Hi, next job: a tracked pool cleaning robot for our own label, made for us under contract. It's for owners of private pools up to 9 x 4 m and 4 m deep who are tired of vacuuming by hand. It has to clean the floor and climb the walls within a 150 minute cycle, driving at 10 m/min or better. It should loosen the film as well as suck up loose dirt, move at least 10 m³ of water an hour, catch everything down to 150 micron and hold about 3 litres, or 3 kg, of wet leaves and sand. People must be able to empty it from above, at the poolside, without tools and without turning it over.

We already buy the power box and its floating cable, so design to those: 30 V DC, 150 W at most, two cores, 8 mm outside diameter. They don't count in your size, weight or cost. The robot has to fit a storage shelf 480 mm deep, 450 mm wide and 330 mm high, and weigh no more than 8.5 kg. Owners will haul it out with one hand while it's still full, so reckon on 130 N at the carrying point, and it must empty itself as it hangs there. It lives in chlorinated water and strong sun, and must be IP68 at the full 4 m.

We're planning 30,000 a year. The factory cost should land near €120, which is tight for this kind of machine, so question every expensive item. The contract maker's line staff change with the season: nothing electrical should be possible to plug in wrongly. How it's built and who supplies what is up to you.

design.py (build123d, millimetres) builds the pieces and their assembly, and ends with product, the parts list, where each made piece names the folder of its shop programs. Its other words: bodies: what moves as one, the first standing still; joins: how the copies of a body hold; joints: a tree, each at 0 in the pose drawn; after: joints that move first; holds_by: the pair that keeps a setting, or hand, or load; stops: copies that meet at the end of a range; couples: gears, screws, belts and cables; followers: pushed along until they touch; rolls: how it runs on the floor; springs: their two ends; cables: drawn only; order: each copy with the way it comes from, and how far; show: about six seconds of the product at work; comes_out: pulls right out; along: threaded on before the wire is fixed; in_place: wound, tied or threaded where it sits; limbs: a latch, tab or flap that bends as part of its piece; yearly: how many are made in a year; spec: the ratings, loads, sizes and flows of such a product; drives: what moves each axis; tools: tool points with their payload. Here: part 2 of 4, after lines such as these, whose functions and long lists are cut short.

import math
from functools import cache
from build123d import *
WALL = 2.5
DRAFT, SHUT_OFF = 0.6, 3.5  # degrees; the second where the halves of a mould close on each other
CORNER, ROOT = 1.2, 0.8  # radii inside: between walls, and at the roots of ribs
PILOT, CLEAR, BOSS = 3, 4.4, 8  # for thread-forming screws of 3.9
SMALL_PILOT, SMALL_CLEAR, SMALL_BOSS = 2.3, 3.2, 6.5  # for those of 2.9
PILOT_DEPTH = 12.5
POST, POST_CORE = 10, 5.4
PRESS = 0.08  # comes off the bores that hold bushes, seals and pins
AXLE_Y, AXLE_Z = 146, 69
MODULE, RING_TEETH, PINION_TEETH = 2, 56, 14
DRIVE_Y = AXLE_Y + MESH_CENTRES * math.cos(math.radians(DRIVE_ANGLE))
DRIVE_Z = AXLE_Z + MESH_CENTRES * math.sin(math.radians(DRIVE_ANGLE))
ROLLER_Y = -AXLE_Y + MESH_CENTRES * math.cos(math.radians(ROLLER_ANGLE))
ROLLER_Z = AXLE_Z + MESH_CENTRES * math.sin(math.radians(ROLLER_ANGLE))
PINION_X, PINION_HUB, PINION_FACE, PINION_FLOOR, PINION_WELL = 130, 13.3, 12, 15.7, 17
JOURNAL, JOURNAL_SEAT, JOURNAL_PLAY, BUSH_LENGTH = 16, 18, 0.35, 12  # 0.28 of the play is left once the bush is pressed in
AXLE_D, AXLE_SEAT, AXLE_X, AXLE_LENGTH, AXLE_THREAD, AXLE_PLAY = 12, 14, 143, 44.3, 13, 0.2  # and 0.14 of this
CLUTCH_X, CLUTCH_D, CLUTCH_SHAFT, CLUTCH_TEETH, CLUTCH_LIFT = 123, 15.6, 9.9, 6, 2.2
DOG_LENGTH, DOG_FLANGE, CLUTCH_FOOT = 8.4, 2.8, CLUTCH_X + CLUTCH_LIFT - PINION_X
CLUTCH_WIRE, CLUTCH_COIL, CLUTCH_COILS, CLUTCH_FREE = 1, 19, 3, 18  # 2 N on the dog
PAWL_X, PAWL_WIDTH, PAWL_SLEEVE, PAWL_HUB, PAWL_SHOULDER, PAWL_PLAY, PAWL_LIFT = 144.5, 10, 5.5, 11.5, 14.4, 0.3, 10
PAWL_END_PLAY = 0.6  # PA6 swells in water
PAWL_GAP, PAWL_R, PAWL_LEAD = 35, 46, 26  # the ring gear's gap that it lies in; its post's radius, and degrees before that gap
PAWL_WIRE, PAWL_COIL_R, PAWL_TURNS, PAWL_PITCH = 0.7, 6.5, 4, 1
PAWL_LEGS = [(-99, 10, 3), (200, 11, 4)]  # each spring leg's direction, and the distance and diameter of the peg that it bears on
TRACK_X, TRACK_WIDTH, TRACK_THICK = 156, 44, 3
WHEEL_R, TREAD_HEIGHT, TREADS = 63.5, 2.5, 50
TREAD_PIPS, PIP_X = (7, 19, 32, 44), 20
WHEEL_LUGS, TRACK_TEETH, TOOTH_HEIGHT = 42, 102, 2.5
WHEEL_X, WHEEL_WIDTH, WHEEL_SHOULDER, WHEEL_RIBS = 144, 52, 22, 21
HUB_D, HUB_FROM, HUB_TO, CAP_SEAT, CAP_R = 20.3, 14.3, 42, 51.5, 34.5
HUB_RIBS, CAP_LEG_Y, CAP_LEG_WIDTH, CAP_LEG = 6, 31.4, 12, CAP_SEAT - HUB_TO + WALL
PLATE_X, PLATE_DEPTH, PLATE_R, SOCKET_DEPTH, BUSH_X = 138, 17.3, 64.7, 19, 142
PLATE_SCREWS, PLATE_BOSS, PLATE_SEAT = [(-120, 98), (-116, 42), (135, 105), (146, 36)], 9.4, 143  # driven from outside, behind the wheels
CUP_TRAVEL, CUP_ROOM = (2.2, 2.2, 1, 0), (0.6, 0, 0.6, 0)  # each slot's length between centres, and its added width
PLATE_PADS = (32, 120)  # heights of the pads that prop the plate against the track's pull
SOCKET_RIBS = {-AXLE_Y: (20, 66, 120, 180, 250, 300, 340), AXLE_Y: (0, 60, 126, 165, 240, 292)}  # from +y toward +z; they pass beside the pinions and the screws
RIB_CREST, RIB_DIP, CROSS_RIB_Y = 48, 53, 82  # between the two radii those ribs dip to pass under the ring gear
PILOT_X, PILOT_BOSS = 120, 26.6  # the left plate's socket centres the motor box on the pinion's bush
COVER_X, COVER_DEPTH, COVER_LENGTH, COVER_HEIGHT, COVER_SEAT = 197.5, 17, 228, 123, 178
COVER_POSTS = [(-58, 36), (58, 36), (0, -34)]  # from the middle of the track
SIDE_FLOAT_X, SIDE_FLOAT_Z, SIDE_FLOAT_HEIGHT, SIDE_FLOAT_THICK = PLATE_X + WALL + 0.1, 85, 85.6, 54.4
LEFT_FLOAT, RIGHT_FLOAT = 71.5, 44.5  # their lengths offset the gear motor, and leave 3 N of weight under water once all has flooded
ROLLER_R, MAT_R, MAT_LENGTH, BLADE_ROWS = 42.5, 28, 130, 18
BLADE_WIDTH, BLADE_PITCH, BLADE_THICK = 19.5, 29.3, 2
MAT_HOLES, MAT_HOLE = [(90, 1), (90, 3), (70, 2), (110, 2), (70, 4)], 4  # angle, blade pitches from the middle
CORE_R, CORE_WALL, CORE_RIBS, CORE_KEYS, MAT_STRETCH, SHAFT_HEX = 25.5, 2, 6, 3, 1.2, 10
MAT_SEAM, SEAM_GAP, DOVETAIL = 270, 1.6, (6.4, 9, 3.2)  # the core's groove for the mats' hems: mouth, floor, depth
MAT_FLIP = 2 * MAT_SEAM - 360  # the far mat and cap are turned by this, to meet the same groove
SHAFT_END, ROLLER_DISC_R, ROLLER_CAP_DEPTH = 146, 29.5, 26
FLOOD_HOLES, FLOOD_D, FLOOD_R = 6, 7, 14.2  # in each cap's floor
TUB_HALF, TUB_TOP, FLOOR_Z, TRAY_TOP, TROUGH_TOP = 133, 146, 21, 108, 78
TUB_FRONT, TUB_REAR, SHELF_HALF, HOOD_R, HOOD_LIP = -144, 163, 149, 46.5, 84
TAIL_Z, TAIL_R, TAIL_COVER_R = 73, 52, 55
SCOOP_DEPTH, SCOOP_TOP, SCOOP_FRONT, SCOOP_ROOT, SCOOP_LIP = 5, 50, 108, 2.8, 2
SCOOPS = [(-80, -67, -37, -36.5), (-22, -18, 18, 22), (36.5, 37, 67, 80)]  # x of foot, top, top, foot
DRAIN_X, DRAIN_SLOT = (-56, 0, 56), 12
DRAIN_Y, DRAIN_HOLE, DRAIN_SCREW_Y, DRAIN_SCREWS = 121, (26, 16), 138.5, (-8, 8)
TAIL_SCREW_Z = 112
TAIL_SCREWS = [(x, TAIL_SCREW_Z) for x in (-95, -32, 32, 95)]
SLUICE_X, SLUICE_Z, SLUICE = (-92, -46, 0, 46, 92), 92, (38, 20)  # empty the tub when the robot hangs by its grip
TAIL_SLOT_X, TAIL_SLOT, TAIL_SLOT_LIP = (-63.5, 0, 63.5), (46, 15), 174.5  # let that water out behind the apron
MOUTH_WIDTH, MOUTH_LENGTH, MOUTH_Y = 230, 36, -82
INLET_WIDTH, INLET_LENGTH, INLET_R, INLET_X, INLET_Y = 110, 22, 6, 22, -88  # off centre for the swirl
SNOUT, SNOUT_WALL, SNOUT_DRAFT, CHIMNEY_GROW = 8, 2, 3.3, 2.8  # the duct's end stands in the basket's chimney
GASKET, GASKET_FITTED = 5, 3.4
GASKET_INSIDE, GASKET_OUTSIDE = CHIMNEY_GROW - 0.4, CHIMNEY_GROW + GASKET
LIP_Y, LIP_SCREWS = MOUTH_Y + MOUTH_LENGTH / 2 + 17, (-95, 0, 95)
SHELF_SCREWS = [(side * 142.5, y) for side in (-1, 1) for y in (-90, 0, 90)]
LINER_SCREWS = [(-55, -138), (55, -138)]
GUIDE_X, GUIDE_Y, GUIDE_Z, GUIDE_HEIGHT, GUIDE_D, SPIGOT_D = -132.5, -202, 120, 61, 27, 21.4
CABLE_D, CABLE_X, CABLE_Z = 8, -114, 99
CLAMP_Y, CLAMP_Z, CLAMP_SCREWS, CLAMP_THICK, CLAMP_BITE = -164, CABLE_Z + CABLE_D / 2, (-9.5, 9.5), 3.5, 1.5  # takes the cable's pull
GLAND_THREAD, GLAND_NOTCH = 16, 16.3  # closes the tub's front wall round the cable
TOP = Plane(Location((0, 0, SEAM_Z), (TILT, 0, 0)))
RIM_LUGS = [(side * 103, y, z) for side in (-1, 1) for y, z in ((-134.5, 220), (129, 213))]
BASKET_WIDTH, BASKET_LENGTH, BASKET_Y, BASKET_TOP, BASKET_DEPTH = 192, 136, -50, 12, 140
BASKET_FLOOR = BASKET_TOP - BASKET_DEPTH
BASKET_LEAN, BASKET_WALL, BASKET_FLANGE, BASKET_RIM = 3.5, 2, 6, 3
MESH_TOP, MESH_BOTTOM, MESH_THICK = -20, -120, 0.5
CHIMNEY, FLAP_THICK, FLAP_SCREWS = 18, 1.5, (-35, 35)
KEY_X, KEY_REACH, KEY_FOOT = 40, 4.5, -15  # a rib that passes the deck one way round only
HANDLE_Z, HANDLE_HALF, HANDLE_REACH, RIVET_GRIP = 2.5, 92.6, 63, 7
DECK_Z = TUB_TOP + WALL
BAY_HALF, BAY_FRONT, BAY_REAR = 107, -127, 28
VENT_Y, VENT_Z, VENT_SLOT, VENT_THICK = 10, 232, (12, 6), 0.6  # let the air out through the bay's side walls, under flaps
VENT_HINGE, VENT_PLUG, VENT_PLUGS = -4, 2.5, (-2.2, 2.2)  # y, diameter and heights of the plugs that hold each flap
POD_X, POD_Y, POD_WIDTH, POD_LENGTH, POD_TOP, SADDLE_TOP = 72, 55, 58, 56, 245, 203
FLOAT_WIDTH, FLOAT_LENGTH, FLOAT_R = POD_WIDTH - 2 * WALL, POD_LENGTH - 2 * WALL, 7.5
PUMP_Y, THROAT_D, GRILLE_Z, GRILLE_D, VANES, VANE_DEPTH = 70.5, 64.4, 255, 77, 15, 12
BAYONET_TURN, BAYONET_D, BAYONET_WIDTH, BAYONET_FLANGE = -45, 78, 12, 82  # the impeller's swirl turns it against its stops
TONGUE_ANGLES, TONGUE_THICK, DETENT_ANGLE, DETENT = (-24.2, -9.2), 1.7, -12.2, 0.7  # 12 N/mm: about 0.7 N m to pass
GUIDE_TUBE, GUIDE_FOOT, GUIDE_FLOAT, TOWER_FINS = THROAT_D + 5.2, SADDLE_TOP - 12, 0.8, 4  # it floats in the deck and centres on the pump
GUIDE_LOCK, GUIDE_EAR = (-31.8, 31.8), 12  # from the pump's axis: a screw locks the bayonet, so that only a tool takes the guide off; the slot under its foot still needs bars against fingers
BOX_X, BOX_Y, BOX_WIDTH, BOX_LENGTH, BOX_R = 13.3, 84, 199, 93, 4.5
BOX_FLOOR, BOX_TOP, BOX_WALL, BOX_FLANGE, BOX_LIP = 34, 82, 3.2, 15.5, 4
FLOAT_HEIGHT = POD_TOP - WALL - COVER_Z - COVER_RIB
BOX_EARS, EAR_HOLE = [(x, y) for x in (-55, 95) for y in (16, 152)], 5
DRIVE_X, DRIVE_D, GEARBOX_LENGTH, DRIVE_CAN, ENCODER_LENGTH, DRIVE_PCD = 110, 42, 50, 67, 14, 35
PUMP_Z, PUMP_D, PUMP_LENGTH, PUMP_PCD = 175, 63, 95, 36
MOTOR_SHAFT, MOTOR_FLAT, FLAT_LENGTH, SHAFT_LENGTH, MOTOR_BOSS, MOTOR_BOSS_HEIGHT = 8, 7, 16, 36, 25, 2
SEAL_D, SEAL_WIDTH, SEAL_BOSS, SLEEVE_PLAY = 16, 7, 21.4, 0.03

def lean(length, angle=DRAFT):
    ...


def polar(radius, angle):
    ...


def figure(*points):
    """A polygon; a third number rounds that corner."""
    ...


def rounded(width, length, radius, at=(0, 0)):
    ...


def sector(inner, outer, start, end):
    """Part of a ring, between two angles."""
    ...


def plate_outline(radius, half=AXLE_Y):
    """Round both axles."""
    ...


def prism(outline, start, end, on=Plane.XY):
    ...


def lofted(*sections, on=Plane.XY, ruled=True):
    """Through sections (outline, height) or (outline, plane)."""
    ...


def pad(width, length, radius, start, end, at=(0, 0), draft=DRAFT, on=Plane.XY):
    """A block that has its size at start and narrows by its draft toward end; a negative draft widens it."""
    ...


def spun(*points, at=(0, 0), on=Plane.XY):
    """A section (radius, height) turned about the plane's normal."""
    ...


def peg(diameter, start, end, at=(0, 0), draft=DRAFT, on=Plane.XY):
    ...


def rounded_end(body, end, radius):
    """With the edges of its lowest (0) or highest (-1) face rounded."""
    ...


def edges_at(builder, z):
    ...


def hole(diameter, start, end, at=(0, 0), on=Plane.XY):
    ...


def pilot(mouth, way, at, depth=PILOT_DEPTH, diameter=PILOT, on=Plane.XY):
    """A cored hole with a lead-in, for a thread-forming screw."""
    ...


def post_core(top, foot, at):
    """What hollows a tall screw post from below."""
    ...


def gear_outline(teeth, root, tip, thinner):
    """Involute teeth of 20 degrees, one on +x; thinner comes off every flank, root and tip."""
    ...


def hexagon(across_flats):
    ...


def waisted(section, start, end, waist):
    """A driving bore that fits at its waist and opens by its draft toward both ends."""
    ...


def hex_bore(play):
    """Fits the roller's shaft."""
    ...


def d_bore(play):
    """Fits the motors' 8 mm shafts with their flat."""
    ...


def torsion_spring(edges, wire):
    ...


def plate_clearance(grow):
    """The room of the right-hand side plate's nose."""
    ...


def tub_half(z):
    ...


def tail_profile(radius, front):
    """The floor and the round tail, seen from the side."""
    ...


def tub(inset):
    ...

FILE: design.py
def scoops(grow):
    """The three arched drain scoops under the tail."""
    ramp = figure((SCOOP_FRONT - grow - 2, FLOOR_Z - 4), (210, FLOOR_Z - 4), (210, 70), (SCOOP_FRONT - grow + 6, 70))
    roof, pockets = prism(tail_profile(TAIL_R - SCOOP_DEPTH - grow, 0), -110, 110, Plane.YZ), []
    for a, b, c, d in SCOOPS:
        outer, inner, foot, top = 15 + grow, 7 + grow, FLOOR_Z - 3, SCOOP_TOP + grow
        arch = figure((a - grow, foot), (d + grow, foot), (c + grow, top, outer if d - c > 9 else inner), (b - grow, top, outer if b - a > 9 else inner))
        with BuildPart() as pocket:
            add(prism(arch, -90, -215, Plane.XZ))
            add(roof, mode=Mode.SUBTRACT)
            fillet([e for e in pocket.edges(Select.NEW) if e.center().Y > 91], SCOOP_ROOT + grow)
            add(prism(ramp, -100, 100, Plane.YZ), mode=Mode.INTERSECT)
        pockets.append(pocket.part)
    return pockets


def inlet_outline(grow):
    return rounded(INLET_WIDTH + 2 * grow, INLET_LENGTH + 2 * grow, INLET_R + grow, (INLET_X, INLET_Y))


def duct(grow, past=0):
    """From the 230 mm mouth up to a shoulder for the gasket, and on as a snout into the basket's chimney."""
    shoulder, end = BASKET_FLOOR - GASKET_FITTED - WALL + grow, BASKET_FLOOR + SNOUT + past
    wall, taper = grow * SNOUT_WALL / WALL, lean(end - shoulder + 1, SNOUT_DRAFT)
    with BuildPart() as body:
        add(lofted((rounded(MOUTH_WIDTH + 2 * grow, MOUTH_LENGTH + 2 * grow, 8 + grow, (0, MOUTH_Y)), FLOOR_Z - past), (inlet_outline(GASKET_OUTSIDE - WALL + grow), TOP.offset(shoulder))))
        add(lofted((inlet_outline(wall + taper), shoulder - 1), (inlet_outline(wall), end), on=TOP))
    return body.part


def make_duct_gasket():
    """Soft open-cell foam, drawn at its free height; the basket squeezes it by a third, with about 6 N."""
    with BuildPart() as gasket:
        with BuildSketch():
            add(inlet_outline(GASKET_OUTSIDE))
            add(inlet_outline(GASKET_INSIDE), mode=Mode.SUBTRACT)
        extrude(amount=GASKET)
    return gasket.part


def cable_socket(inset):
    """The bullet under the cable guide; with an inset, its bore."""
    r, slope = GUIDE_D / 2 - inset, lean(GUIDE_Z - TRAY_TOP) * (-1 if inset else 1)
    with BuildPart() as socket:
        with BuildSketch(Plane.XZ.shift_origin((GUIDE_X, 0, 0)).offset(-GUIDE_Y)):
            with BuildLine():
                tip, top = (0, HOOD_LIP + 8 + inset), GUIDE_Z + inset / 5
                Spline(tip, (r * 0.62, HOOD_LIP + 12 + inset * 0.75), (r + slope, TRAY_TOP), tangents=((1, 0), (0.012, 1)))
                Polyline((r + slope, TRAY_TOP), (r, top), (0, top), tip)
            make_face()
        revolve(axis=Axis((GUIDE_X, GUIDE_Y, 0), (0, 0, 1)))
        add(plate_clearance(min(inset, WALL)), mode=Mode.SUBTRACT)
    return socket.part


def partition(y, way):
    """A cross wall with its outer face at y; way points into the tub."""
    slope = lean(TUB_TOP, 0.52)
    return prism(figure((y, TUB_TOP), (y + way * 1.7, TUB_TOP), (y + way * (1.7 + slope), 0), (y - way * slope, 0)), -140, 140, Plane.YZ)


def tub_heights(reach=240):
    """All that lies above the front tray, the closed tub and the trough of the tail."""
    front, rear = TUB_FRONT - lean(TUB_TOP - TRAY_TOP, SHUT_OFF), TUB_REAR + lean(TUB_TOP - TROUGH_TOP, SHUT_OFF)
    steps = [(-reach, TRAY_TOP), (front, TRAY_TOP), (TUB_FRONT, TUB_TOP), (TUB_REAR, TUB_TOP), (rear, TROUGH_TOP), (reach, TROUGH_TOP)]
    return prism(figure(*steps, (reach, reach), (-reach, reach)), -reach, reach, Plane.YZ)


def gland_notch():
    half, foot, slope = GLAND_NOTCH / 2, CABLE_Z - GLAND_NOTCH / 2, lean(TUB_TOP - CABLE_Z + 10)
    return figure((CABLE_X - half, foot, half - 0.2), (CABLE_X + half, foot, half - 0.2), (CABLE_X + half + slope, TUB_TOP + 1), (CABLE_X - half - slope, TUB_TOP + 1))


def sluices(end):
    return [prism(rounded(*SLUICE, 3, (x, SLUICE_Z)), 3 - TUB_REAR, -end, Plane.XZ) for x in SLUICE_X]


REAR_WALL = Plane((0, TUB_REAR + lean(TUB_TOP - TAIL_SCREW_Z, 0.52), TAIL_SCREW_Z), x_dir=(-1, 0, 0), z_dir=(0, 1, lean(1, 0.52)))
CHASSIS_POSTS = [*((at, BOX_TOP - BOX_LIP, FLOOR_Z) for at in BOX_EARS), *((at, TUB_TOP, 50) for at in LINER_SCREWS)]


def make_chassis():
    roof = FLOOR_Z + SCOOP_DEPTH
    with BuildPart() as chassis:
        add(tub(0))
        add(scoops(0), mode=Mode.SUBTRACT)
        fillet(chassis.edges(Select.NEW), SCOOP_LIP)
        with BuildPart(mode=Mode.SUBTRACT):  # the room inside, less all that stands in it
            add(tub(WALL))
            add([partition(TUB_FRONT, 1), partition(TUB_REAR, -1), duct(WALL), *scoops(WALL)], mode=Mode.SUBTRACT)
            add([peg(POST, top, foot, at, -DRAFT) for at, top, foot in CHASSIS_POSTS], mode=Mode.SUBTRACT)
            add([pad(POST - 0.6, y - TUB_FRONT - 1, 0, TUB_TOP, 50, (x, (y + TUB_FRONT + 1) / 2), -DRAFT) for x, y in LINER_SCREWS], mode=Mode.SUBTRACT)  # the front posts merge into their wall
            add([peg(BOSS, FLOOR_Z + PILOT_DEPTH + 2, FLOOR_Z, (x, LIP_Y), -DRAFT) for x in LIP_SCREWS], mode=Mode.SUBTRACT)
            add([peg(SMALL_BOSS, roof + 11, roof, (x + dx, DRAIN_SCREW_Y), -DRAFT) for x in DRAIN_X for dx in DRAIN_SCREWS], mode=Mode.SUBTRACT)
            add([peg(BOSS, CLAMP_Z, HOOD_LIP - 3, (CABLE_X + x, CLAMP_Y), -DRAFT) for x in CLAMP_SCREWS], mode=Mode.SUBTRACT)
            add([pad(2 * CLAMP_SCREWS[1], 1.8, 0, CLAMP_Z - CABLE_D, HOOD_LIP - 3, (CABLE_X, CLAMP_Y + y), -DRAFT) for y in (-3.5, 3.5)], mode=Mode.SUBTRACT)
        for side in (-1, 1):  # the shelves that carry the deck
            add(prism(rounded(SHELF_HALF - TUB_HALF + 1, TUB_REAR - TUB_FRONT + 2, 0, (side * (SHELF_HALF + TUB_HALF - 1) / 2, (TUB_REAR + TUB_FRONT) / 2)), TUB_TOP - WALL, TUB_TOP + 1))
        add(tub_heights(), mode=Mode.SUBTRACT)
        for x, y in SHELF_SCREWS:
            foot = AXLE_Z + PLATE_R + 0.4
            add([peg(BOSS, TUB_TOP - 1, foot, (x, y)), pad(17, 1.8, 0, TUB_TOP - 1, foot, (x - math.copysign(2.5, x), y))])
            add(pilot(TUB_TOP, -1, (x, y), 14), mode=Mode.SUBTRACT)
        add(cable_socket(0) - tub(WALL))
        add(cable_socket((GUIDE_D - SPIGOT_D) / 2), mode=Mode.SUBTRACT)
        way = Plane((GUIDE_X, GUIDE_Y, 0), x_dir=(2, -1, 0), z_dir=(1, 2, 0))
        add(prism(figure((-4.4, -CABLE_Z + 3, 4), (4.4, -CABLE_Z + 3, 4), (4.8, -GUIDE_Z - 1), (-4.8, -GUIDE_Z - 1)), 0, 18, way), mode=Mode.SUBTRACT)
        add(prism(gland_notch(), -TUB_FRONT - 5, -TUB_FRONT + 5, Plane.XZ), mode=Mode.SUBTRACT)
        add(duct(0, 0.5), mode=Mode.SUBTRACT)
        for at, top, foot in CHASSIS_POSTS:
            add(post_core(top, foot, at), mode=Mode.SUBTRACT)
        add([pilot(FLOOR_Z, 1, (x, LIP_Y)) for x in LIP_SCREWS], mode=Mode.SUBTRACT)
        add([pilot(CLAMP_Z, -1, (CABLE_X + x, CLAMP_Y), 13.5) for x in CLAMP_SCREWS], mode=Mode.SUBTRACT)
        for x in DRAIN_X:
            add([pilot(roof, 1, (x + dx, DRAIN_SCREW_Y), 9, SMALL_PILOT) for dx in DRAIN_SCREWS], mode=Mode.SUBTRACT)
            add(prism(rounded(*DRAIN_HOLE, 3, (x, DRAIN_Y)), roof - 1, roof + WALL + 1), mode=Mode.SUBTRACT)
            add(prism(rounded(12, 4, 1.5, (x * 1.7, TUB_FRONT - 6)), 70, 90), mode=Mode.SUBTRACT)  # drains the tray
            add([prism(rounded(DRAIN_SLOT, 5, 1.5, (x + side * (DRAIN_SLOT / 2 + 1), TUB_REAR + 5)), FLOOR_Z, roof + 14) for side in (-1, 1)], mode=Mode.SUBTRACT)
        for side in (-1, 1):
            add(prism(rounded(14, 5, 2, (side * 120, TUB_REAR + 5)), FLOOR_Z, FLOOR_Z + 15), mode=Mode.SUBTRACT)  # drains the trough
            add([peg(PLATE_BOSS, side * PLATE_SEAT, side * (TUB_HALF - 2), at, -DRAFT, Plane.YZ) for at in PLATE_SCREWS])  # these locate the side plates
            add([pilot(side * PLATE_SEAT, -side, at, 11.5, on=Plane.YZ) for at in PLATE_SCREWS], mode=Mode.SUBTRACT)
        add(hole(PILOT_BOSS + 0.8, TUB_HALF - 5, TUB_HALF + 1, (DRIVE_Y, DRIVE_Z), Plane.YZ), mode=Mode.SUBTRACT)
        add(sluices(TUB_REAR + 3), mode=Mode.SUBTRACT)
        add([hole(CLEAR, -TUB_REAR + 5, -TUB_REAR - 3, at, Plane.XZ) for at in TAIL_SCREWS], mode=Mode.SUBTRACT)
    return chassis.part


def tail_arch(grow):
    return figure((-108 - grow * 1.1, 12), (108 + grow * 1.1, 12), (79 + grow * 0.6, 69 + grow, 30 + grow), (-79 - grow * 0.6, 69 + grow, 30 + grow))


def tail_drum(radius):
    return hole(2 * radius, -TUB_HALF + 0.3, TUB_HALF - 0.3, (AXLE_Y, TAIL_Z), Plane.YZ)


def tail_cover_edges(reach):
    """What lies behind the cover's upper and lower edge."""
    upper, lower = TUB_REAR + 2, AXLE_Y + 6
    return figure((lower, -reach), (reach, -reach), (reach, reach), (upper, reach), (upper, TAIL_Z), (lower, TAIL_Z))


def make_tail_cover():  # parted from the chassis all round its arch
    with BuildPart() as cover:
        add(tail_drum(TAIL_COVER_R))
        add(tail_drum(TAIL_COVER_R - WALL), mode=Mode.SUBTRACT)
        add(prism(tail_cover_edges(220), -140, 140, Plane.YZ), mode=Mode.INTERSECT)
        add(lofted((tail_arch(-0.5), -AXLE_Y), (tail_arch(0.5), -210), on=Plane.XZ), mode=Mode.SUBTRACT)
        fillet([e for e in cover.edges(Select.NEW) if math.hypot(e.center().Y - AXLE_Y, e.center().Z - TAIL_Z) > TAIL_COVER_R - 0.5], 2)
        seam = lofted((tail_arch(6.8), -AXLE_Y), (tail_arch(7.5), -210), on=Plane.XZ) - prism(tail_arch(6), -AXLE_Y + 1, -211, Plane.XZ)
        add(seam - tail_drum(TAIL_COVER_R - 0.6), mode=Mode.SUBTRACT)
        add([pad(*TAIL_SLOT, 3, -TUB_REAR, -200, (x, TAIL_SCREW_Z - 1), -DRAFT, Plane.XZ) for x in TAIL_SLOT_X], mode=Mode.SUBTRACT)
        add([pad(TAIL_SLOT[0] + 1, 9, 0, -TAIL_SLOT_LIP, -200, (x, TAIL_SCREW_Z + TAIL_SLOT[1] / 2), -DRAFT, Plane.XZ) for x in TAIL_SLOT_X], mode=Mode.SUBTRACT)  # blunts their upper edges
        for x, z in TAIL_SCREWS:
            seat = REAR_WALL.origin.Y + FLAP_THICK - 0.25  # pinches the rear flap
            add(peg(BOSS, -seat, -200, (x, z), -DRAFT, Plane.XZ) & tail_drum(TAIL_COVER_R - 1))
            add(pilot(-seat, -1, (x, z), 16, on=Plane.XZ), mode=Mode.SUBTRACT)
    return cover.part


BAY_TOP = BASKET_TOP - WALL


def deck_rooms(inset):
    """The basket's bay, the pump's saddle and the two pods; with an inset, the rooms under them."""
    def room(x0, x1, y0, y1, radii, top):
        def at(z):
            less = inset - lean(top - z)
            corners = [(x0 + less, y0 + less), (x1 - less, y0 + less), (x1 - less, y1 - less), (x0 + less, y1 - less)]
            return figure(*((*corner, max(radius - inset, 1.2) + lean(top - z)) for corner, radius in zip(corners, radii))), z
        return lofted(at(TUB_TOP + 1 - inset), at(top - inset))

    inner, outer, front, rear = POD_X - POD_WIDTH / 2, POD_X + POD_WIDTH / 2, POD_Y - POD_LENGTH / 2, POD_Y + POD_LENGTH / 2
    bay = room(-BAY_HALF, BAY_HALF, BAY_FRONT, BAY_REAR, (14, 14, 7, 7), POD_TOP + 3) - prism(rounded(400, 400, 0), BAY_TOP - inset, 60, TOP)
    saddle = room(-inner - 2, inner + 2, PUMP_Y - 65, PUMP_Y + 47, (12, 12, 12, 12), SADDLE_TOP)
    pod = room(inner, outer, front, rear, (0, 0, 10, 0), POD_TOP)
    return [bay, saddle, pod, pod.mirror(Plane.YZ)]


def make_deck():
    under, bore, lug, (root, tip) = SADDLE_TOP - WALL, GUIDE_TUBE / 2 + GUIDE_FLOAT, BAYONET_D / 2, TONGUE_ANGLES
    with BuildPart() as deck:
        add(prism(rounded(2 * SHELF_HALF, TUB_REAR - TUB_FRONT + 1, 4, (0, (TUB_REAR + TUB_FRONT) / 2)), TUB_TOP, DECK_Z))
        add(deck_rooms(0))
        add([peg(POST, z, DECK_Z - 1, (x, y), -DRAFT) for x, y, z in RIM_LUGS])
        for x, y, z in RIM_LUGS:  # webs tie the posts to the bay and the pods: the robot hangs on them by its grip
            wall_y = BAY_FRONT + 4 if y < 0 else POD_Y + POD_LENGTH / 2 - 9
            add(pad(3.2, abs(y - wall_y), 0, DECK_Z - 1, z - 2, (x - math.copysign(3.6, x), (y + wall_y) / 2)))
        add(deck_rooms(WALL), mode=Mode.SUBTRACT)
        add(prism(rounded(BASKET_WIDTH + 5.4, BASKET_LENGTH + 1, 6, (0, BASKET_Y)), BAY_TOP - 5, BAY_TOP + 1, TOP), mode=Mode.SUBTRACT)
        add([prism(rounded(36, 28, 5, (side * POD_X, POD_Y + 3)), POD_TOP - 4, POD_TOP + 1) for side in (-1, 1)], mode=Mode.SUBTRACT)
        add(prism(rounded(12, 12, 2, (KEY_X, BASKET_Y + BASKET_LENGTH / 2 + KEY_REACH - 5.2)), BAY_TOP - 5, BAY_TOP + 1, TOP), mode=Mode.SUBTRACT)  # for the basket's key
        for side in (-1, 1):  # air vents, and holes for the plugs of their flaps
            add(prism(rounded(*VENT_SLOT, 1, (VENT_Y, VENT_Z)), side * (BAY_HALF - 5), side * (BAY_HALF + 2), Plane.YZ), mode=Mode.SUBTRACT)
            add([hole(VENT_PLUG, side * (BAY_HALF - 5), side * (BAY_HALF + 2), (VENT_HINGE, VENT_Z + z), Plane.YZ) for z in VENT_PLUGS], mode=Mode.SUBTRACT)
        add(spun((0, under - 1), (bore, under - 1), (bore, SADDLE_TOP - 0.7), (bore + 1, SADDLE_TOP + 0.3), (0, SADDLE_TOP + 0.3), at=(0, PUMP_Y)), mode=Mode.SUBTRACT)
        with Locations(Location((0, PUMP_Y, under), (0, 0, 90))):  # bayonet for the flow guide: notches, sprung detents and stops
            with Locations(Rotation(0, 0, BAYONET_TURN)):
                Box(BAYONET_D + 2 * GUIDE_FLOAT, BAYONET_WIDTH + 2 * GUIDE_FLOAT, 8, mode=Mode.SUBTRACT)
            with PolarLocations(0, 2):
                add(prism(sector(bore - 1, lug + 1.1, root, tip + 1.8), -1, WALL + 1) - prism(sector(bore - 2, lug, root - 1, tip), -2, TONGUE_THICK), mode=Mode.SUBTRACT)
            with PolarLocations((bore + lug) / 2, 2, DETENT_ANGLE):
                Cone(1.6, 0.3, DETENT, rotation=(180, 0, 0), align=(Align.CENTER, Align.CENTER, Align.MIN))
            with PolarLocations(lug - 0.5, 2, 11.5):
                Box(5, 2, WALL, align=(Align.CENTER, Align.CENTER, Align.MAX))
        tongue = lofted((rounded(GLAND_NOTCH + 0.6, 2.4, 0, (CABLE_X, TUB_FRONT + 0.9)), TUB_TOP + 1), (rounded(GLAND_NOTCH - 0.3, 1.4, 0, (CABLE_X, TUB_FRONT + 0.9)), CABLE_Z + GLAND_NOTCH / 2))
        add(tongue)  # closes the notch over the gland
        for x, y, z in RIM_LUGS:
            add(post_core(z, TUB_TOP, (x, y)), mode=Mode.SUBTRACT)
        add([hole(CLEAR, TUB_TOP - 1, DECK_Z + 1, at) for at in SHELF_SCREWS + LINER_SCREWS], mode=Mode.SUBTRACT)
        lock = GUIDE_LOCK[0], PUMP_Y + GUIDE_LOCK[1]
        add(peg(BOSS, SADDLE_TOP - 1, SADDLE_TOP - PILOT_DEPTH - 2, lock))
        add(pilot(SADDLE_TOP, -1, lock), mode=Mode.SUBTRACT)
    return deck.part


def foam_block(width, length, radius, height):
    with BuildPart() as block:
        with BuildSketch():
            add(rounded(width, length, radius))
        extrude(amount=height)
    return block.part


def make_float():
    return foam_block(FLOAT_WIDTH, FLOAT_LENGTH, FLOAT_R, FLOAT_HEIGHT)


def make_left_float():
    return foam_block(LEFT_FLOAT, SIDE_FLOAT_HEIGHT, 0, SIDE_FLOAT_THICK)


def make_right_float():
    return foam_block(RIGHT_FLOAT, SIDE_FLOAT_HEIGHT, 0, SIDE_FLOAT_THICK)


def make_suction_lip():
    with BuildPart() as lip:
        add(prism(figure((7, 0), (-9, 0), (-8.8, -16), (-7.4, -16), (-6.6, -WALL, 1), (7, -WALL)), -MOUTH_WIDTH / 2 - 3, MOUTH_WIDTH / 2 + 3, Plane.YZ))
        with Locations(*((x, 0) for x in LIP_SCREWS)):
            Hole(CLEAR / 2)
    return lip.part

def make_drain_flap():
    with BuildPart() as flap:
        with BuildSketch():
            with Locations((0, -12)):
                RectangleRounded(DRAIN_HOLE[0] + 6, DRAIN_HOLE[1] + 18, 3)
            with Locations(*((x, 0) for x in DRAIN_SCREWS)):
                Circle(SMALL_CLEAR / 2, mode=Mode.SUBTRACT)
        extrude(amount=FLAP_THICK)
    return flap.part


def make_vent_flap():
    """Thin enough for trapped air to lift it; the pump's suction shuts it. Two plugs snap into the bay's wall."""
    r, start, end = VENT_PLUG / 2 - 0.05, -4, VENT_Y - VENT_HINGE + VENT_SLOT[0] / 2 + 2.5
    with BuildPart() as flap:
        with BuildSketch():
            with Locations(((start + end) / 2, 0)):
                RectangleRounded(end - start, VENT_SLOT[1] + 5, 2)
        extrude(amount=VENT_THICK)
        for y in VENT_PLUGS:
            add(spun((0, 0.3), (r, 0.3), (r, -WALL - 0.15), (r + 0.5, -WALL - 0.15), (r - 0.4, -WALL - 2.4), (0, -WALL - 2.4), at=(0, y)))
    return flap.part


def make_rear_flap():
    """Hangs outside the tub's rear wall; the pump's suction shuts it."""
    top, foot = 6, SLUICE_Z - SLUICE[1] / 2 - 4 - TAIL_SCREW_Z
    with BuildPart() as flap:
        with BuildSketch():
            with Locations((0, (top + foot) / 2)):
                RectangleRounded(2 * SLUICE_X[-1] + SLUICE[0] + 8, top - foot, 3)
            with Locations(*((x, 0) for x, _ in TAIL_SCREWS)):
                Circle(CLEAR / 2, mode=Mode.SUBTRACT)
        extrude(amount=FLAP_THICK)
    return flap.part


# Basket

FLAP_Z, FLAP_Y = BASKET_FLOOR + CHIMNEY, INLET_Y + INLET_LENGTH / 2 + CHIMNEY_GROW + 9


def basket_body(inset, past=0):
    grow = 2 * (lean(past, BASKET_LEAN) - inset)
    return pad(BASKET_WIDTH + grow, BASKET_LENGTH + grow, 13.5 - inset, BASKET_TOP + past, BASKET_FLOOR + inset, (0, BASKET_Y), BASKET_LEAN)


def chimney(wall, past=0):
    grow = CHIMNEY_GROW + wall
    return pad(INLET_WIDTH + 2 * grow, INLET_LENGTH + 2 * grow, INLET_R + grow, BASKET_FLOOR - past, FLAP_Z + past, (INLET_X, INLET_Y), 1)


def basket_wall(turn, leaning=BASKET_LEAN):
    """The outer face of the front, left, rear or right wall."""
    x, y = polar(1, turn - 90)
    normal = Vector(x, y, -lean(1, leaning))
    return Plane((x * BASKET_WIDTH / 2, BASKET_Y + y * BASKET_LENGTH / 2, BASKET_TOP), x_dir=(-y, x, 0), z_dir=normal)


def mesh_outline(size, grow):
    half = size / 2 - 16.5 + grow
    return rounded(2 * half, MESH_TOP - MESH_BOTTOM + 2 * grow, 3, (0, (MESH_TOP + MESH_BOTTOM) / 2 - BASKET_TOP))


def make_basket():
    with BuildPart() as basket:
        add(basket_body(0))
        add(prism(rounded(BASKET_WIDTH + 2 * BASKET_FLANGE + 2, BASKET_LENGTH + 2 * BASKET_FLANGE, 12, (0, BASKET_Y)), BAY_TOP, BASKET_TOP))
        for side in (-1, 1):  # low rims at both ends, inside the lid's frame
            add(pad(BASKET_WIDTH, BASKET_LENGTH, 13.5, BASKET_TOP, BASKET_TOP + BASKET_RIM, (0, BASKET_Y)) & pad(40, 200, 0, BASKET_TOP, BASKET_TOP + BASKET_RIM, (side * BASKET_WIDTH / 2, BASKET_Y), 20))
        add(basket_body(BASKET_WALL, BASKET_RIM + 1), mode=Mode.SUBTRACT)
        add(chimney(BASKET_WALL))
        add([peg(SMALL_BOSS, FLAP_Z, BASKET_FLOOR + 1, (INLET_X + x, FLAP_Y), -DRAFT) for x in FLAP_SCREWS])
        add(chimney(0, 1), mode=Mode.SUBTRACT)
        add([pilot(FLAP_Z, -1, (INLET_X + x, FLAP_Y), CHIMNEY - 2, SMALL_PILOT) for x in FLAP_SCREWS], mode=Mode.SUBTRACT)
        for turn, size in ((0, BASKET_WIDTH), (90, BASKET_LENGTH), (180, BASKET_WIDTH), (270, BASKET_LENGTH)):
            wall = basket_wall(turn, 0)
            window = lofted((mesh_outline(size, 0.1), 0), (mesh_outline(size, -0.1), -12), on=wall) - basket_body(BASKET_WALL + 0.3)
            add(window - pad(10, 3 * BASKET_DEPTH, 0, -13, 1, on=wall) if size == BASKET_WIDTH else window, mode=Mode.SUBTRACT)
        for side in (-1, 1):  # the handle lies on either of these
            add(pad(3.6, 8, 0, HANDLE_Z - 4, BASKET_FLOOR + 1, (0, BASKET_Y + side * (HANDLE_REACH + 2.3)), -DRAFT) & basket_body(1))
        rear = BASKET_Y + BASKET_LENGTH / 2
        key = figure((rear - 3, BAY_TOP + 1), (rear - 3, KEY_FOOT), (rear + KEY_REACH - 1.5, KEY_FOOT), (rear + KEY_REACH - 0.3, KEY_FOOT + 2), (rear + KEY_REACH, BAY_TOP + 1))
        add((prism(key, 0, 2 * KEY_X, Plane.YZ) & pad(2.4, 40, 0, BAY_TOP + 1, KEY_FOOT, (KEY_X, rear))) - basket_body(BASKET_WALL / 2))
        add([hole(4, side * 90, side * 100, (BASKET_Y, HANDLE_Z), Plane.YZ) for side in (-1, 1)], mode=Mode.SUBTRACT)
    return basket.part


def make_mesh(size):
    with BuildPart() as mesh:
        with BuildSketch():
            add(mesh_outline(size, 3))
        extrude(amount=MESH_THICK)
    return mesh.part


def make_long_mesh():
    return make_mesh(BASKET_WIDTH)


def make_short_mesh():
    return make_mesh(BASKET_LENGTH)


def make_inlet_flap():
    with BuildPart() as flap:
        with BuildSketch():
            with Locations((0, INLET_Y - FLAP_Y + 6)):
                RectangleRounded(INLET_WIDTH + 2 * CHIMNEY_GROW + 4, INLET_LENGTH + 2 * CHIMNEY_GROW + 16, 5)
            with Locations(*((x, 0) for x in FLAP_SCREWS)):
                Circle(SMALL_CLEAR / 2, mode=Mode.SUBTRACT)
        extrude(amount=FLAP_THICK)
    return flap.part


def make_handle():
    def bail(inset, slope):
        half, reach = HANDLE_HALF - inset - slope, HANDLE_REACH - inset - slope
        return figure((-half, 20), (-half, -reach, 14 - inset), (half, -reach, 14 - inset), (half, 20))
    with BuildPart() as handle:
        add(lofted((bail(0, 0.05), -4), (bail(0, 0), 0), (bail(0, 0.05), 4)))
        add(lofted((bail(3.4, -0.05), -4), (bail(3.4, 0), 0), (bail(3.4, -0.05), 4)), mode=Mode.SUBTRACT)
        inner = [(HANDLE_HALF - 2.5, 21), (HANDLE_HALF - 2.5, -6), (HANDLE_HALF - 10, 11 - HANDLE_REACH, 10)]
        add(prism(bail(2, 0) - figure(*inner, *((-p[0], *p[1:]) for p in reversed(inner))), -1.1, 1.1))  # a web stiffens the grip
        add(prism(figure((-80, -4), (4, -4, 3.9), (4, 4, 3.9), (-80, 4)), -100, 100, Plane.YZ), mode=Mode.INTERSECT)
        add(hole(4.25, -100, 100, on=Plane.YZ), mode=Mode.SUBTRACT)
    return handle.part


# Running gear

PAWL_TURN = PAWL_GAP * 360 / RING_TEETH
PAWL_AT = Vector(AXLE_Y, AXLE_Z) + Vector(polar(PAWL_R, PAWL_TURN - PAWL_LEAD))
PAWL_PLACE = Plane((-PAWL_X, PAWL_AT.X, PAWL_AT.Y), x_dir=(0, *polar(1, PAWL_TURN)), z_dir=(-1, 0, 0)).location
PAWL_POST = PAWL_X - PLATE_X + PAWL_WIDTH + PAWL_SLEEVE + PAWL_END_PLAY


def spring_peg(end):
    """Where the peg for a leg of the backstop spring stands, about the pawl's post."""
    way, length, diameter = PAWL_LEGS[end]
    return Vector(polar(length, way)) + Vector(polar(PAWL_COIL_R + (PAWL_WIRE + diameter) / 2, way + (-90 if end else 90)))


def plate_cup(k, *steps):
    """Round the chassis' boss k, through steps (diameter, height)."""
    (y, z), (datum_y, datum_z) = PLATE_SCREWS[k], PLATE_SCREWS[-1]
    if not CUP_TRAVEL[k]:
        return spun((0, steps[0][1]), *((d / 2, height) for d, height in steps), (0, steps[-1][1]), at=(y, z - AXLE_Z))
    on = Plane((y, z - AXLE_Z, 0), x_dir=(datum_y - y, datum_z - z, 0), z_dir=(0, 0, 1))
    return lofted(*((plate_outline((d + CUP_ROOM[k]) / 2, CUP_TRAVEL[k] / 2), height) for d, height in steps), on=on)


def side_plate(driven):
    """The left-hand form, with z running outward from its back. The driven one carries the motor's pinion, the other the pawl."""
    floor, seat, drum, bore, cup = AXLE_X - PLATE_X, BUSH_X - PLATE_X, HUB_D / 2, (AXLE_D - AXLE_PLAY) / 2 + 0.05, PLATE_SEAT - PLATE_X
    roller, drive, mouth, spigot = (ROLLER_Y, ROLLER_Z - AXLE_Z), (DRIVE_Y, DRIVE_Z - AXLE_Z), PILOT_X - PLATE_X, SEAL_BOSS / 2 + 0.1
    pocket = (LEFT_FLOAT if driven else RIGHT_FLOAT) / 2 + 1.2  # the float lies between the inner ribs
    with BuildPart() as plate:
        add(lofted((plate_outline(PLATE_R - 0.5), 0), (plate_outline(PLATE_R), PLATE_DEPTH)))
        fillet(plate.edges().group_by(Axis.Z)[0], 3)
        add(lofted((plate_outline(PLATE_R - WALL - 0.4), WALL), (plate_outline(PLATE_R - WALL), PLATE_DEPTH)), mode=Mode.SUBTRACT)
        section = figure((8, 1), (AXLE_Y, 1), (AXLE_Y, floor), (RIB_DIP, floor, 3), (RIB_CREST, SOCKET_DEPTH - 4), (8, SOCKET_DEPTH - 4))
        rib = prism(section, -10, 10, Plane.XZ) & pad(2 * AXLE_Y, 2.2, 0, 0, SOCKET_DEPTH)
        for y in (-AXLE_Y, AXLE_Y):  # sockets for the axles; their ribs carry the track's pull to the rim and the cross ribs
            add(spun((0, 1), (drum + 0.12, 1), (drum - 0.08, SOCKET_DEPTH - 0.5), (drum - 0.5, SOCKET_DEPTH), (0, SOCKET_DEPTH), at=(y, 0)))
            bay = prism(plate_outline(PLATE_R - 2) & rounded(AXLE_Y, 2 * PLATE_R, 0, (math.copysign(CROSS_RIB_Y + AXLE_Y / 2, y), 0)), 0, SOCKET_DEPTH)
            add([upright(y, 0, 0, angle) * rib & bay for angle in SOCKET_RIBS[y]])
        add([pad(1.8, 2 * PLATE_R - 3, 0, 1, PLATE_DEPTH - 3, (y, 0)) for y in (-CROSS_RIB_Y, -pocket, pocket, CROSS_RIB_Y)])
        add([peg(13, COVER_SEAT - PLATE_X, 1, at, -DRAFT) for at in COVER_POSTS])
        fillet(edges_at(plate, WALL), 1)
        add([peg(5, 1, tub_half(z + 2.5) - PLATE_X, (y, z - AXLE_Z)) for y in (-pocket, pocket) for z in PLATE_PADS])
        for k, (_, z) in enumerate(PLATE_SCREWS):  # cups that fit over the chassis' bosses
            foot, inside, outside = tub_half(z) + 0.25 - PLATE_X, PLATE_BOSS + 0.2, PLATE_BOSS + 4.8
            add(plate_cup(k, *((outside - 2 * lean(height - 1), height) for height in (foot, 1, cup + WALL))))
            add(plate_cup(k, (inside + 1.4, foot), (inside + 2 * lean(cup - foot), foot + 0.6), (inside, cup)), mode=Mode.SUBTRACT)
            add(plate_cup(k, (CLEAR - CUP_ROOM[k] / 3, cup - 1), (CLEAR - CUP_ROOM[k] / 3, cup + WALL + 1)), mode=Mode.SUBTRACT)
        add([peg(JOURNAL_SEAT + 6, 1, seat, roller), peg(JOURNAL_SEAT + 6, 1, seat - BUSH_LENGTH + 1, roller)])
        add(hole(JOURNAL_SEAT - PRESS, -10, seat + 1, roller), mode=Mode.SUBTRACT)
        if driven:
            step = seat - BUSH_LENGTH + 1
            add([peg(JOURNAL_SEAT + 6, 1, seat, drive), peg(PILOT_BOSS, 1, mouth, drive)])
            add(spun((0, mouth), (spigot + 0.7, mouth), (spigot + 0.04, mouth + 0.7), (spigot - 0.06, step), (0, step), at=drive), mode=Mode.SUBTRACT)
            add(hole(JOURNAL_SEAT - PRESS, step, seat + 1, drive), mode=Mode.SUBTRACT)
        else:
            post, anchor = (PAWL_AT.X, PAWL_AT.Y - AXLE_Z), (PAWL_PLACE * Location(spring_peg(1))).position
            add([peg(PAWL_HUB, PAWL_X - PLATE_X, 1, post, -DRAFT), peg(BOSS, PAWL_X - PLATE_X, PAWL_POST, post)])
            add(peg(PAWL_LEGS[1][2], PAWL_POST + 1, 1, (anchor.Y, anchor.Z - AXLE_Z), -DRAFT))
            add([peg(POST_CORE, floor, -1, post, -DRAFT), pilot(PAWL_POST, -1, post, 14)], mode=Mode.SUBTRACT)
        fillet([e for e in edges_at(plate, 0) if e.is_interior], 1)  # the roots of the bosses on its back
        for y in (-AXLE_Y, AXLE_Y):
            add(spun((0, floor), (bore, floor), (bore, SOCKET_DEPTH - 0.5), (bore + 0.5, SOCKET_DEPTH), (0, SOCKET_DEPTH), at=(y, 0)), mode=Mode.SUBTRACT)
            add(spun((0, 0), (5.6, 0), (2.7, 2.9), (2.7, floor), (0, floor), at=(y, 0)), mode=Mode.SUBTRACT)
        for at in COVER_POSTS:
            add([peg(8.6, COVER_SEAT - PLATE_X - WALL, -1, at, -DRAFT), hole(CLEAR, 0, COVER_SEAT - PLATE_X + 1, at)], mode=Mode.SUBTRACT)
    return plate.part


def make_left_plate():
    return side_plate(True)


def make_socket_gasket():
    """Soft closed-cell foam round the left plate's socket, drawn at its free height; plate and tub squeeze it by a quarter."""
    return washer(PILOT_BOSS - 0.6, PILOT_BOSS + 12, 8)


def make_right_plate():
    with BuildPart() as plate:
        add(side_plate(False))
        mirror(about=Plane.YZ, mode=Mode.REPLACE)
    return plate.part


def make_pawl():
    """Clicks over the far rear wheel's ring gear going forward; in reverse a tooth meets its end and draws it further in."""
    ring, (x, y) = MODULE * RING_TEETH / 2, polar(PAWL_R, PAWL_LEAD)
    tip, heel, lug = (ring + 1.1 - x, -1.1 - y), (ring - 2.2 - x, -2.2 - y), spring_peg(0)
    back = Vector(polar(1, 126))
    with BuildPart() as pawl:
        with BuildSketch():
            Circle(PAWL_SHOULDER / 2)
            add(figure((*tip, 0.3), tuple(Vector(tip) + back * 24)[:2], (-2, -2.6), heel))
        extrude(amount=PAWL_WIDTH, taper=0.5)
        add([peg(PAWL_HUB, PAWL_WIDTH - 1, PAWL_WIDTH + PAWL_SLEEVE), peg(PAWL_LEGS[0][2], PAWL_WIDTH - 1, PAWL_WIDTH + 3, (lug.X, lug.Y))])
        r, top = (BOSS + PAWL_PLAY) / 2, PAWL_WIDTH + PAWL_SLEEVE
        add(spun((0, 0), (r + 0.4, 0), (r, 0.4), (r - lean(top), top), (0, top)), mode=Mode.SUBTRACT)
    return pawl.part


def backstop_path():
    """The backstop spring's wire about the pawl's post: the first leg bears on the pawl, the second on the side plate."""
    (first, short, _), (last, long, _) = PAWL_LEGS
    sweep = 360 * PAWL_TURNS + last - first - 180
    coil = Edge.make_helix(PAWL_PITCH, PAWL_PITCH * sweep / 360, PAWL_COIL_R, center=(0, 0, PAWL_WIDTH + 0.6)).rotate(Axis.Z, first + 90)
    return sweep, [Edge.make_line(coil @ 0 + Vector(polar(short + 3, first)), coil @ 0), coil, Edge.make_line(coil @ 1, coil @ 1 + Vector(polar(long + 3, last)))]


def make_backstop_spring():
    return torsion_spring(backstop_path()[1], PAWL_WIRE)


def cover_body(inset):
    """The side cover, its face at z = 0; its ends are hollowed and bevelled round the wheels."""
    r, foot = WHEEL_R + 1.5 + inset, -COVER_DEPTH - inset
    with BuildPart() as body:
        add(pad(COVER_LENGTH - 2 * inset, COVER_HEIGHT - 2 * inset, 0, foot, -inset))
        if inset:
            fillet(body.edges().filter_by(Axis.X, tolerance=0.1).group_by(Axis.Z)[-1], CORNER)
        for y in (-AXLE_Y, AXLE_Y):
            add(spun((0, foot - 1), (r - 0.2, foot - 1), (r, -4.5 - inset, 1), (r + 11, -inset - 0.2), (r + 13, -inset), (r + 13, 1), (0, 1), at=(y, 0)), mode=Mode.SUBTRACT)
    return body.part


def make_side_cover():
    seat = COVER_SEAT - COVER_X
    with BuildPart() as cover:
        add(cover_body(0))
        add(cover_body(2.3) & pad(COVER_LENGTH - 8, 200, 0, -30, 0), mode=Mode.SUBTRACT)
        add([peg(BOSS - 0.6, seat, -1, at, -DRAFT) for at in COVER_POSTS])
        add([pilot(seat, 1, at, -seat - 2) for at in COVER_POSTS], mode=Mode.SUBTRACT)
    return cover.part


def make_wheel():
    ring, rim, step = MODULE * RING_TEETH / 2, WHEEL_R, WHEEL_SHOULDER
    bore, seat, drum = (AXLE_SEAT - PRESS) / 2, CAP_R - 1.5, HUB_D / 2
    waist = (bore, HUB_TO - BUSH_LENGTH + 1), (bore - 0.3, (HUB_FROM + HUB_TO) / 2), (bore, HUB_FROM + BUSH_LENGTH - 1)  # drafted between the bushes' seats
    with BuildPart() as wheel:
        add(spun((ring - 2, 0), (ring + 4.6, 0), (ring + 4.85, step), (rim, step), (rim - 0.3, WHEEL_WIDTH), (rim - 2.2, WHEEL_WIDTH), (rim - 2.6, step + WALL, CORNER), (56.8, step + WALL, CORNER),
                 (55, 45, 3), (47, 50, 20), (seat + 2.5, CAP_SEAT), (seat + 0.1, CAP_SEAT), (seat, HUB_TO, CORNER), (bore + 0.4, HUB_TO), (bore, HUB_TO - 0.4), *waist, (bore, HUB_FROM + 0.4), (bore + 0.4, HUB_FROM),
                 (drum - 0.5, HUB_FROM), (drum - 0.08, HUB_FROM + 0.5), (drum + 0.18, HUB_TO - WALL, CORNER), (seat + 2.3, HUB_TO - WALL, CORNER), (seat + 2.5, CAP_SEAT - 2.7, CORNER), (46.3, 47.4, 17), (52.6, 43.2, 1), (ring - 2, step)))
        gaps = [(gear_outline(RING_TEETH, ring - 1.4, ring + 2.3, -0.08 - lean(step - z, 0.52)), z) for z in (0, step)]
        add(lofted(*gaps) + peg(2 * ring - 3.4, step, -1, draft=-0.52) - hole(2 * CAP_R, -2, step + 1), mode=Mode.SUBTRACT)  # the ring gear, round the hub
        lug = lofted((rounded(4.4, 4.2, 0, (rim - 2.3, 0)), step + 0.5), (rounded(4.2, 3.8, 0, (rim - 2.3, 0)), TRACK_X - WHEEL_X + 0.3))
        with PolarLocations(0, WHEEL_LUGS, 180 / WHEEL_LUGS):  # drive the track's toothed rib
            add(lug & spun((ring + 3.6, 0), (rim + 1, 0), (rim + 1, 30), (ring + 3.6, 30)))
        fin = pad(17, 1.9, 0, step + 1, CAP_SEAT - 1.8, (53.5, 0)) - spun((0, step), (55.4, step), (53.8, 44), (46.6, 48.6), (0, CAP_SEAT))
        with PolarLocations(0, WHEEL_RIBS):
            add(fin)
        with PolarLocations(0, HUB_RIBS):
            add(pad(25, 1.8, 0, HUB_TO - 1, HUB_TO - 14, (bore + 14, 0)))
        for side in (-1, 1):  # windows for the hub cap's legs
            add(prism(rounded(CAP_LEG_WIDTH + 1, 2.8, 0, (0, side * (CAP_LEG_Y - 1.3))), HUB_TO - WALL - 1, HUB_TO + 1), mode=Mode.SUBTRACT)
    return wheel.part


def make_hub_cap():
    r, y, z = CAP_R - 1.75, CAP_LEG_Y, -CAP_LEG
    leg = figure((y - 1.6, 1), (y, 1), (y, z), (y + 0.5, z), (y + 0.7, z - 0.3), (y + 0.7, z - 1), (y - 0.4, z - 3.5), (y - 1.35, z - 3.5))  # its narrow barb lets go when pried
    with BuildPart() as cap:
        add(spun((0, 2.9), (5, 3.4, 12), (10.5, 5.2, 5), (25.5, 4.8, 7), (CAP_R - 3.5, 1.7, 3), (CAP_R, 1.3, 0.5), (CAP_R, 0), (r, 0), (r - 0.2, -2), (r - 1.8, -2),
                 (r - 2, -0.4, 1), (24.7, 2.8, 5), (10.8, 3.2, 3), (5.3, 1.4, 12), (0, 0.9)))
        with PolarLocations(0, 2):
            add(prism(leg, -10, 10, Plane.YZ) & pad(CAP_LEG_WIDTH, 80, 0, 1, z - 4))
    return cap.part


def make_axle():
    r = (AXLE_D - AXLE_PLAY) / 2
    with BuildPart() as axle:
        add(spun((0, 0), (r - 0.5, 0), (r, 0.5), (r, AXLE_LENGTH - 0.5), (r - 0.5, AXLE_LENGTH), (0, AXLE_LENGTH)))
        add([tapped(5, 4.2, 0, 1, AXLE_THREAD), tapped(5, 4.2, AXLE_LENGTH, -1, AXLE_THREAD)], mode=Mode.SUBTRACT)
    return axle.part


def tapped(size, drill, face, way, depth):
    """A blind thread, with its drill's run-on and point."""
    section = [(0, 0), (size / 2, 0), (size / 2, depth), (drill / 2, depth), (drill / 2, depth + 3), (0, depth + 3 + 0.3 * drill)]
    return spun(*((r, face + way * z) for r, z in section))


def round_the_track(count, short):
    """Even places on the track's middle line, from the rear wheel's rearmost point; x points outward."""
    r, half_run = (WHEEL_R + TRACK_THICK / 2) * short, AXLE_Y * short
    arc, run = math.pi * r, 2 * half_run
    for k in range(count):
        half, s = divmod(2 * (arc + run) * k / count + 1e-9, arc + run)
        straight = min(max(s - arc / 2, 0), run)
        angle = math.degrees((s - straight) / r)
        x, y = polar(r, angle)
        yield Rotation(0, 0, 180 * half) * Location((half_run - straight + x, y, 0), angle)


def make_track(stretch=0):
    """As it lies on the wheels; with its stretch taken off, as it leaves the mould: shorter, and a little thicker."""
    short = 1 / (1 + stretch)
    t, middle = TRACK_THICK / 2 / short, (WHEEL_R + TRACK_THICK / 2) * short
    tread = lofted((rounded(6.2, TRACK_WIDTH, 0, (0, TRACK_WIDTH / 2)), t - 0.3), (rounded(3.4, TRACK_WIDTH - 8.5, 0, (0, TRACK_WIDTH / 2 - 1.2)), t + TREAD_HEIGHT), on=Plane.YZ)
    pip = pad(7, 3, 0, t - 0.3, t + 1.2, (4.5, PIP_X), 10, Plane.YZ)
    tooth = prism(figure((-t + 0.3, -2.5), (-t + 0.3, 2.5), (-t - TOOTH_HEIGHT, 1.9), (-t - TOOTH_HEIGHT, -1.9)), 0, WHEEL_X + WHEEL_SHOULDER - TRACK_X - 0.4)
    treads = list(round_the_track(TREADS, short))
    with BuildPart() as track:
        with BuildSketch():
            add(plate_outline(middle + t, AXLE_Y * short))
            add(plate_outline(middle - t, AXLE_Y * short), mode=Mode.SUBTRACT)
        extrude(amount=TRACK_WIDTH)
        with Locations(*treads):
            add(tread)
        with Locations(*(treads[k] for k in TREAD_PIPS)):
            add(pip)
        with Locations(*round_the_track(TRACK_TEETH, short)):  # the toothed rib runs between the wheels' shoulders and the side plate
            add(tooth)
    return track.part


def crown(way):
    """Saw teeth on z = 0 that point up (1) or down (-1). Turning clockwise, the first kind drives the second; the other way it rides over it."""
    tooth = figure((0, -way), (0, way * CLUTCH_LIFT), (way * 0.5, way * CLUTCH_LIFT), (way * 3.7, 0), (way * 3.7, -way))
    with BuildPart() as teeth:
        with PolarLocations(0, CLUTCH_TEETH):
            add(prism(tooth, 3, CLUTCH_D, Plane.YZ))
        add(spun((CLUTCH_SHAFT / 2 - 0.3, -3), (CLUTCH_D / 2 - 0.2, -3), (CLUTCH_D / 2 - 0.2, 3), (CLUTCH_SHAFT / 2 - 0.3, 3)), mode=Mode.INTERSECT)
    return teeth.part


def pinion(bore, foot=0, toothed=False):
    pitch, top, r = MODULE * PINION_TEETH / 2, PINION_HUB + PINION_FACE, (JOURNAL - JOURNAL_PLAY) / 2
    with BuildPart() as gear:
        add(lofted(*((gear_outline(PINION_TEETH, pitch - 1.2 * MODULE, pitch + MODULE, 0.05 + lean(z - PINION_HUB)), z) for z in (PINION_HUB, top))))
        add(spun((0, foot), (r - (0.15 if toothed else 0.5), foot), (r, foot + 0.5), (r, PINION_HUB), (0, PINION_HUB)))
        if toothed:
            with Locations((0, 0, foot)):
                add(crown(-1))
        add(peg(PINION_WELL, PINION_FLOOR, top + 1, draft=-1), mode=Mode.SUBTRACT)
        add(waisted(bore, foot - 3, top, PINION_FLOOR / 2), mode=Mode.SUBTRACT)
    return gear.part


def make_pinion():
    return pinion(hex_bore)


def make_clutch_pinion():
    """Runs free on the shaft's round end; the dog drives the saw teeth on the end of its journal."""
    return pinion(lambda play: Face(Wire.make_circle(CLUTCH_SHAFT / 2 + 0.06 + play)), CLUTCH_FOOT, toothed=True)


def make_clutch_dog():
    """Slides on the shaft's hexagon; its spring bears on the flange."""
    r = CLUTCH_D / 2
    with BuildPart() as dog:
        add(spun((0, -DOG_LENGTH), (r - 0.5, -DOG_LENGTH), (r - 0.1, 0.5 - DOG_LENGTH), (r, -DOG_FLANGE), (CLUTCH_COIL / 2 + 1.5, -DOG_FLANGE), (CLUTCH_COIL / 2 + 1.45, 0), (0, 0)))
        add(crown(1))
        add(waisted(lambda play: hex_bore(play + 0.08), -DOG_LENGTH - 1, CLUTCH_LIFT + 1, -DOG_FLANGE), mode=Mode.SUBTRACT)
    return dog.part


CLUTCH_SEAT, CLUTCH_HUB = MAT_LENGTH - ROLLER_CAP_DEPTH + 2.2, CLUTCH_X - DOG_LENGTH - CLUTCH_LIFT - 0.4
CLUTCH_FITTED = CLUTCH_X - DOG_FLANGE - CLUTCH_SEAT


def make_clutch_spring():
    return washer(CLUTCH_COIL - 2 * CLUTCH_WIRE, CLUTCH_COIL, CLUTCH_FITTED)


def make_drive_sleeve():
    """Takes the torque from the motor shaft's flat, which would crush a plastic bore."""
    with BuildPart() as sleeve:
        with BuildSketch():
            add(hexagon(SHAFT_HEX))
            add(d_bore(SLEEVE_PLAY), mode=Mode.SUBTRACT)
        extrude(amount=FLAT_LENGTH)
    return sleeve.part


def make_roller_shaft():
    with BuildPart() as shaft:
        add(prism(hexagon(SHAFT_HEX), 0.5 - CLUTCH_X, SHAFT_END))
        add(spun((0, -SHAFT_END), (CLUTCH_SHAFT / 2 - 0.4, -SHAFT_END), (CLUTCH_SHAFT / 2, 0.4 - SHAFT_END), (CLUTCH_SHAFT / 2, 0.5 - CLUTCH_X), (0, 0.5 - CLUTCH_X)))
        add([tapped(5, 4.2, side * SHAFT_END, -side, AXLE_THREAD) for side in (-1, 1)], mode=Mode.SUBTRACT)
    return shaft.part


def dovetail(less=0):
    """The core's groove, which takes both hems of a mat."""
    mouth, floor, depth = DOVETAIL
    half = [(CORE_R + 2, mouth / 2 - less), (CORE_R - 0.9, mouth / 2 - less), (CORE_R - depth + less, floor / 2 - less)]
    return figure(*half, *((x, -y) for x, y in reversed(half))).rotate(Axis.Z, MAT_SEAM)


def core_outline(radius, less=0):
    with BuildSketch() as sketch:
        Circle(radius)
        with PolarLocations(CORE_R - 0.4, CORE_RIBS):
            Rectangle(2.4, 3.6)
        add(dovetail(less), mode=Mode.SUBTRACT)
    return sketch.sketch


def core_bore(less):
    """With two small keys and the back of the groove, which drive the core."""
    _, floor, depth = DOVETAIL
    with BuildSketch() as sketch:
        Circle(CORE_R - CORE_WALL - less)
        with PolarLocations(CORE_R - CORE_WALL, CORE_KEYS, MAT_SEAM):
            Rectangle(4 + 2 * less, 2 + 2 * less, mode=Mode.SUBTRACT)
        with PolarLocations(CORE_R, 1, MAT_SEAM):
            Rectangle(2 * (depth + CORE_WALL + less), floor + 2 * (CORE_WALL + less), mode=Mode.SUBTRACT)
    return sketch.sketch


def core_holes():
    """Under the holes of both mats: angle and place along the core."""
    return [(angle if side > 0 else MAT_FLIP - angle, side * pitches * BLADE_PITCH) for angle, pitches in MAT_HOLES if pitches * BLADE_PITCH < MAT_LENGTH - ROLLER_CAP_DEPTH for side in (-1, 1)]


def make_roller_core():
    with BuildPart() as core:
        with BuildSketch():
            add(core_outline(CORE_R))
            add(core_bore(0), mode=Mode.SUBTRACT)
        extrude(amount=MAT_LENGTH, both=True)
        for angle, z in core_holes():  # let the air out
            add(hole(MAT_HOLE, CORE_R - CORE_WALL - 1, CORE_R + 1, on=Plane((0, 0, z), z_dir=(*polar(1, angle), 0))), mode=Mode.SUBTRACT)
    return core.part


def roller_end(hub_x):
    """Its flange stands on z = 0, against the core's end; its hub reaches to hub_x. Water floods the core through its floor."""
    depth, floor, end, drum = -ROLLER_CAP_DEPTH, CLUTCH_SEAT - MAT_LENGTH, hub_x - MAT_LENGTH, CLUTCH_D / 2
    with BuildPart() as cap:
        add(lofted((core_bore(0.2), 0), (core_bore(0.5), depth)))
        add(spun((0, 0), (ROLLER_DISC_R, 0), (ROLLER_DISC_R, 2.4, 0.8), (0, 2.4)))
        add(lofted((core_bore(2.7), floor), (core_bore(2.35), 3)), mode=Mode.SUBTRACT)
        add(spun((0, floor - 1), (drum, floor - 1), (drum - lean(end - floor), end - 0.5), (drum - 0.7, end), (0, end)))
        add(waisted(hex_bore, depth - 1, 3, (depth + end) / 2), mode=Mode.SUBTRACT)
        with Locations((0, 0, depth)):
            with PolarLocations(FLOOD_R, FLOOD_HOLES):
                Cylinder(FLOOD_D / 2, 6, mode=Mode.SUBTRACT)
    return cap.part


def make_roller_cap():
    return roller_end(PINION_X)


def make_clutch_cap():
    """Its short hub centres the clutch spring, and leaves the dog room to ride out."""
    return roller_end(CLUTCH_HUB)


def make_brush_mat():  # moulded in its wrapped shape
    """Open along one seam: it is wrapped round the core and its two hems are pressed into the groove, with the roller in place."""
    blades = []
    for row in range(BLADE_ROWS):
        out = Plane((0, 0, 0), x_dir=(*polar(1, row * 360 / BLADE_ROWS + 90), 0), z_dir=(*polar(1, row * 360 / BLADE_ROWS), 0))
        for k in range(5 - row % 2):
            middle = BLADE_PITCH * (k + 0.25 + row % 2 / 2)
            low, high = max(middle - BLADE_WIDTH / 2, 0.2), min(middle + BLADE_WIDTH / 2, MAT_LENGTH - 0.3)
            at = (0, (low + high) / 2)
            blades.append(lofted((rounded(BLADE_THICK + 0.3, high - low, 0, at), MAT_R - 0.5), (rounded(BLADE_THICK - 0.3, high - low - 0.6, 0, at), ROLLER_R), on=out))
    with BuildPart() as mat:
        with BuildSketch():
            Circle(MAT_R)
            add(core_outline(CORE_R - MAT_STRETCH / 2, 0.05), mode=Mode.SUBTRACT)
            with PolarLocations(CORE_R, 1, MAT_SEAM):
                Rectangle(12, SEAM_GAP, mode=Mode.SUBTRACT)
        extrude(amount=MAT_LENGTH)
        add(blades)
        for angle, pitches in MAT_HOLES:
            x, y = polar(CORE_R, angle)
            add(hole(MAT_HOLE, 3 - y, -y - 3.6, (x, pitches * BLADE_PITCH), Plane.XZ), mode=Mode.SUBTRACT)
    return mat.part


# Motor block and pump

def box_outline(grow):
    return rounded(BOX_WIDTH + 2 * grow, BOX_LENGTH + 2 * grow, BOX_R + min(grow, 8), (BOX_X, BOX_Y))


def box_body(grow, past=0):
    return rounded_end(pad(BOX_WIDTH + 2 * grow, BOX_LENGTH + 2 * grow, BOX_R + grow, BOX_TOP + past, BOX_FLOOR - grow, (BOX_X, BOX_Y)), 0, BOX_WALL / 2 + 0.75 * grow)


def bolt_circle(diameter, at):
    return [(at[0] + x, at[1] + y) for x, y in (polar(diameter / 2, 90 * k - 180) for k in range(4))]


DRIVE_SCREWS = bolt_circle(DRIVE_PCD, (DRIVE_Y, DRIVE_Z))[:3]  # the top hole stays free
PUMP_SCREWS = bolt_circle(PUMP_PCD, (0, PUMP_Y))
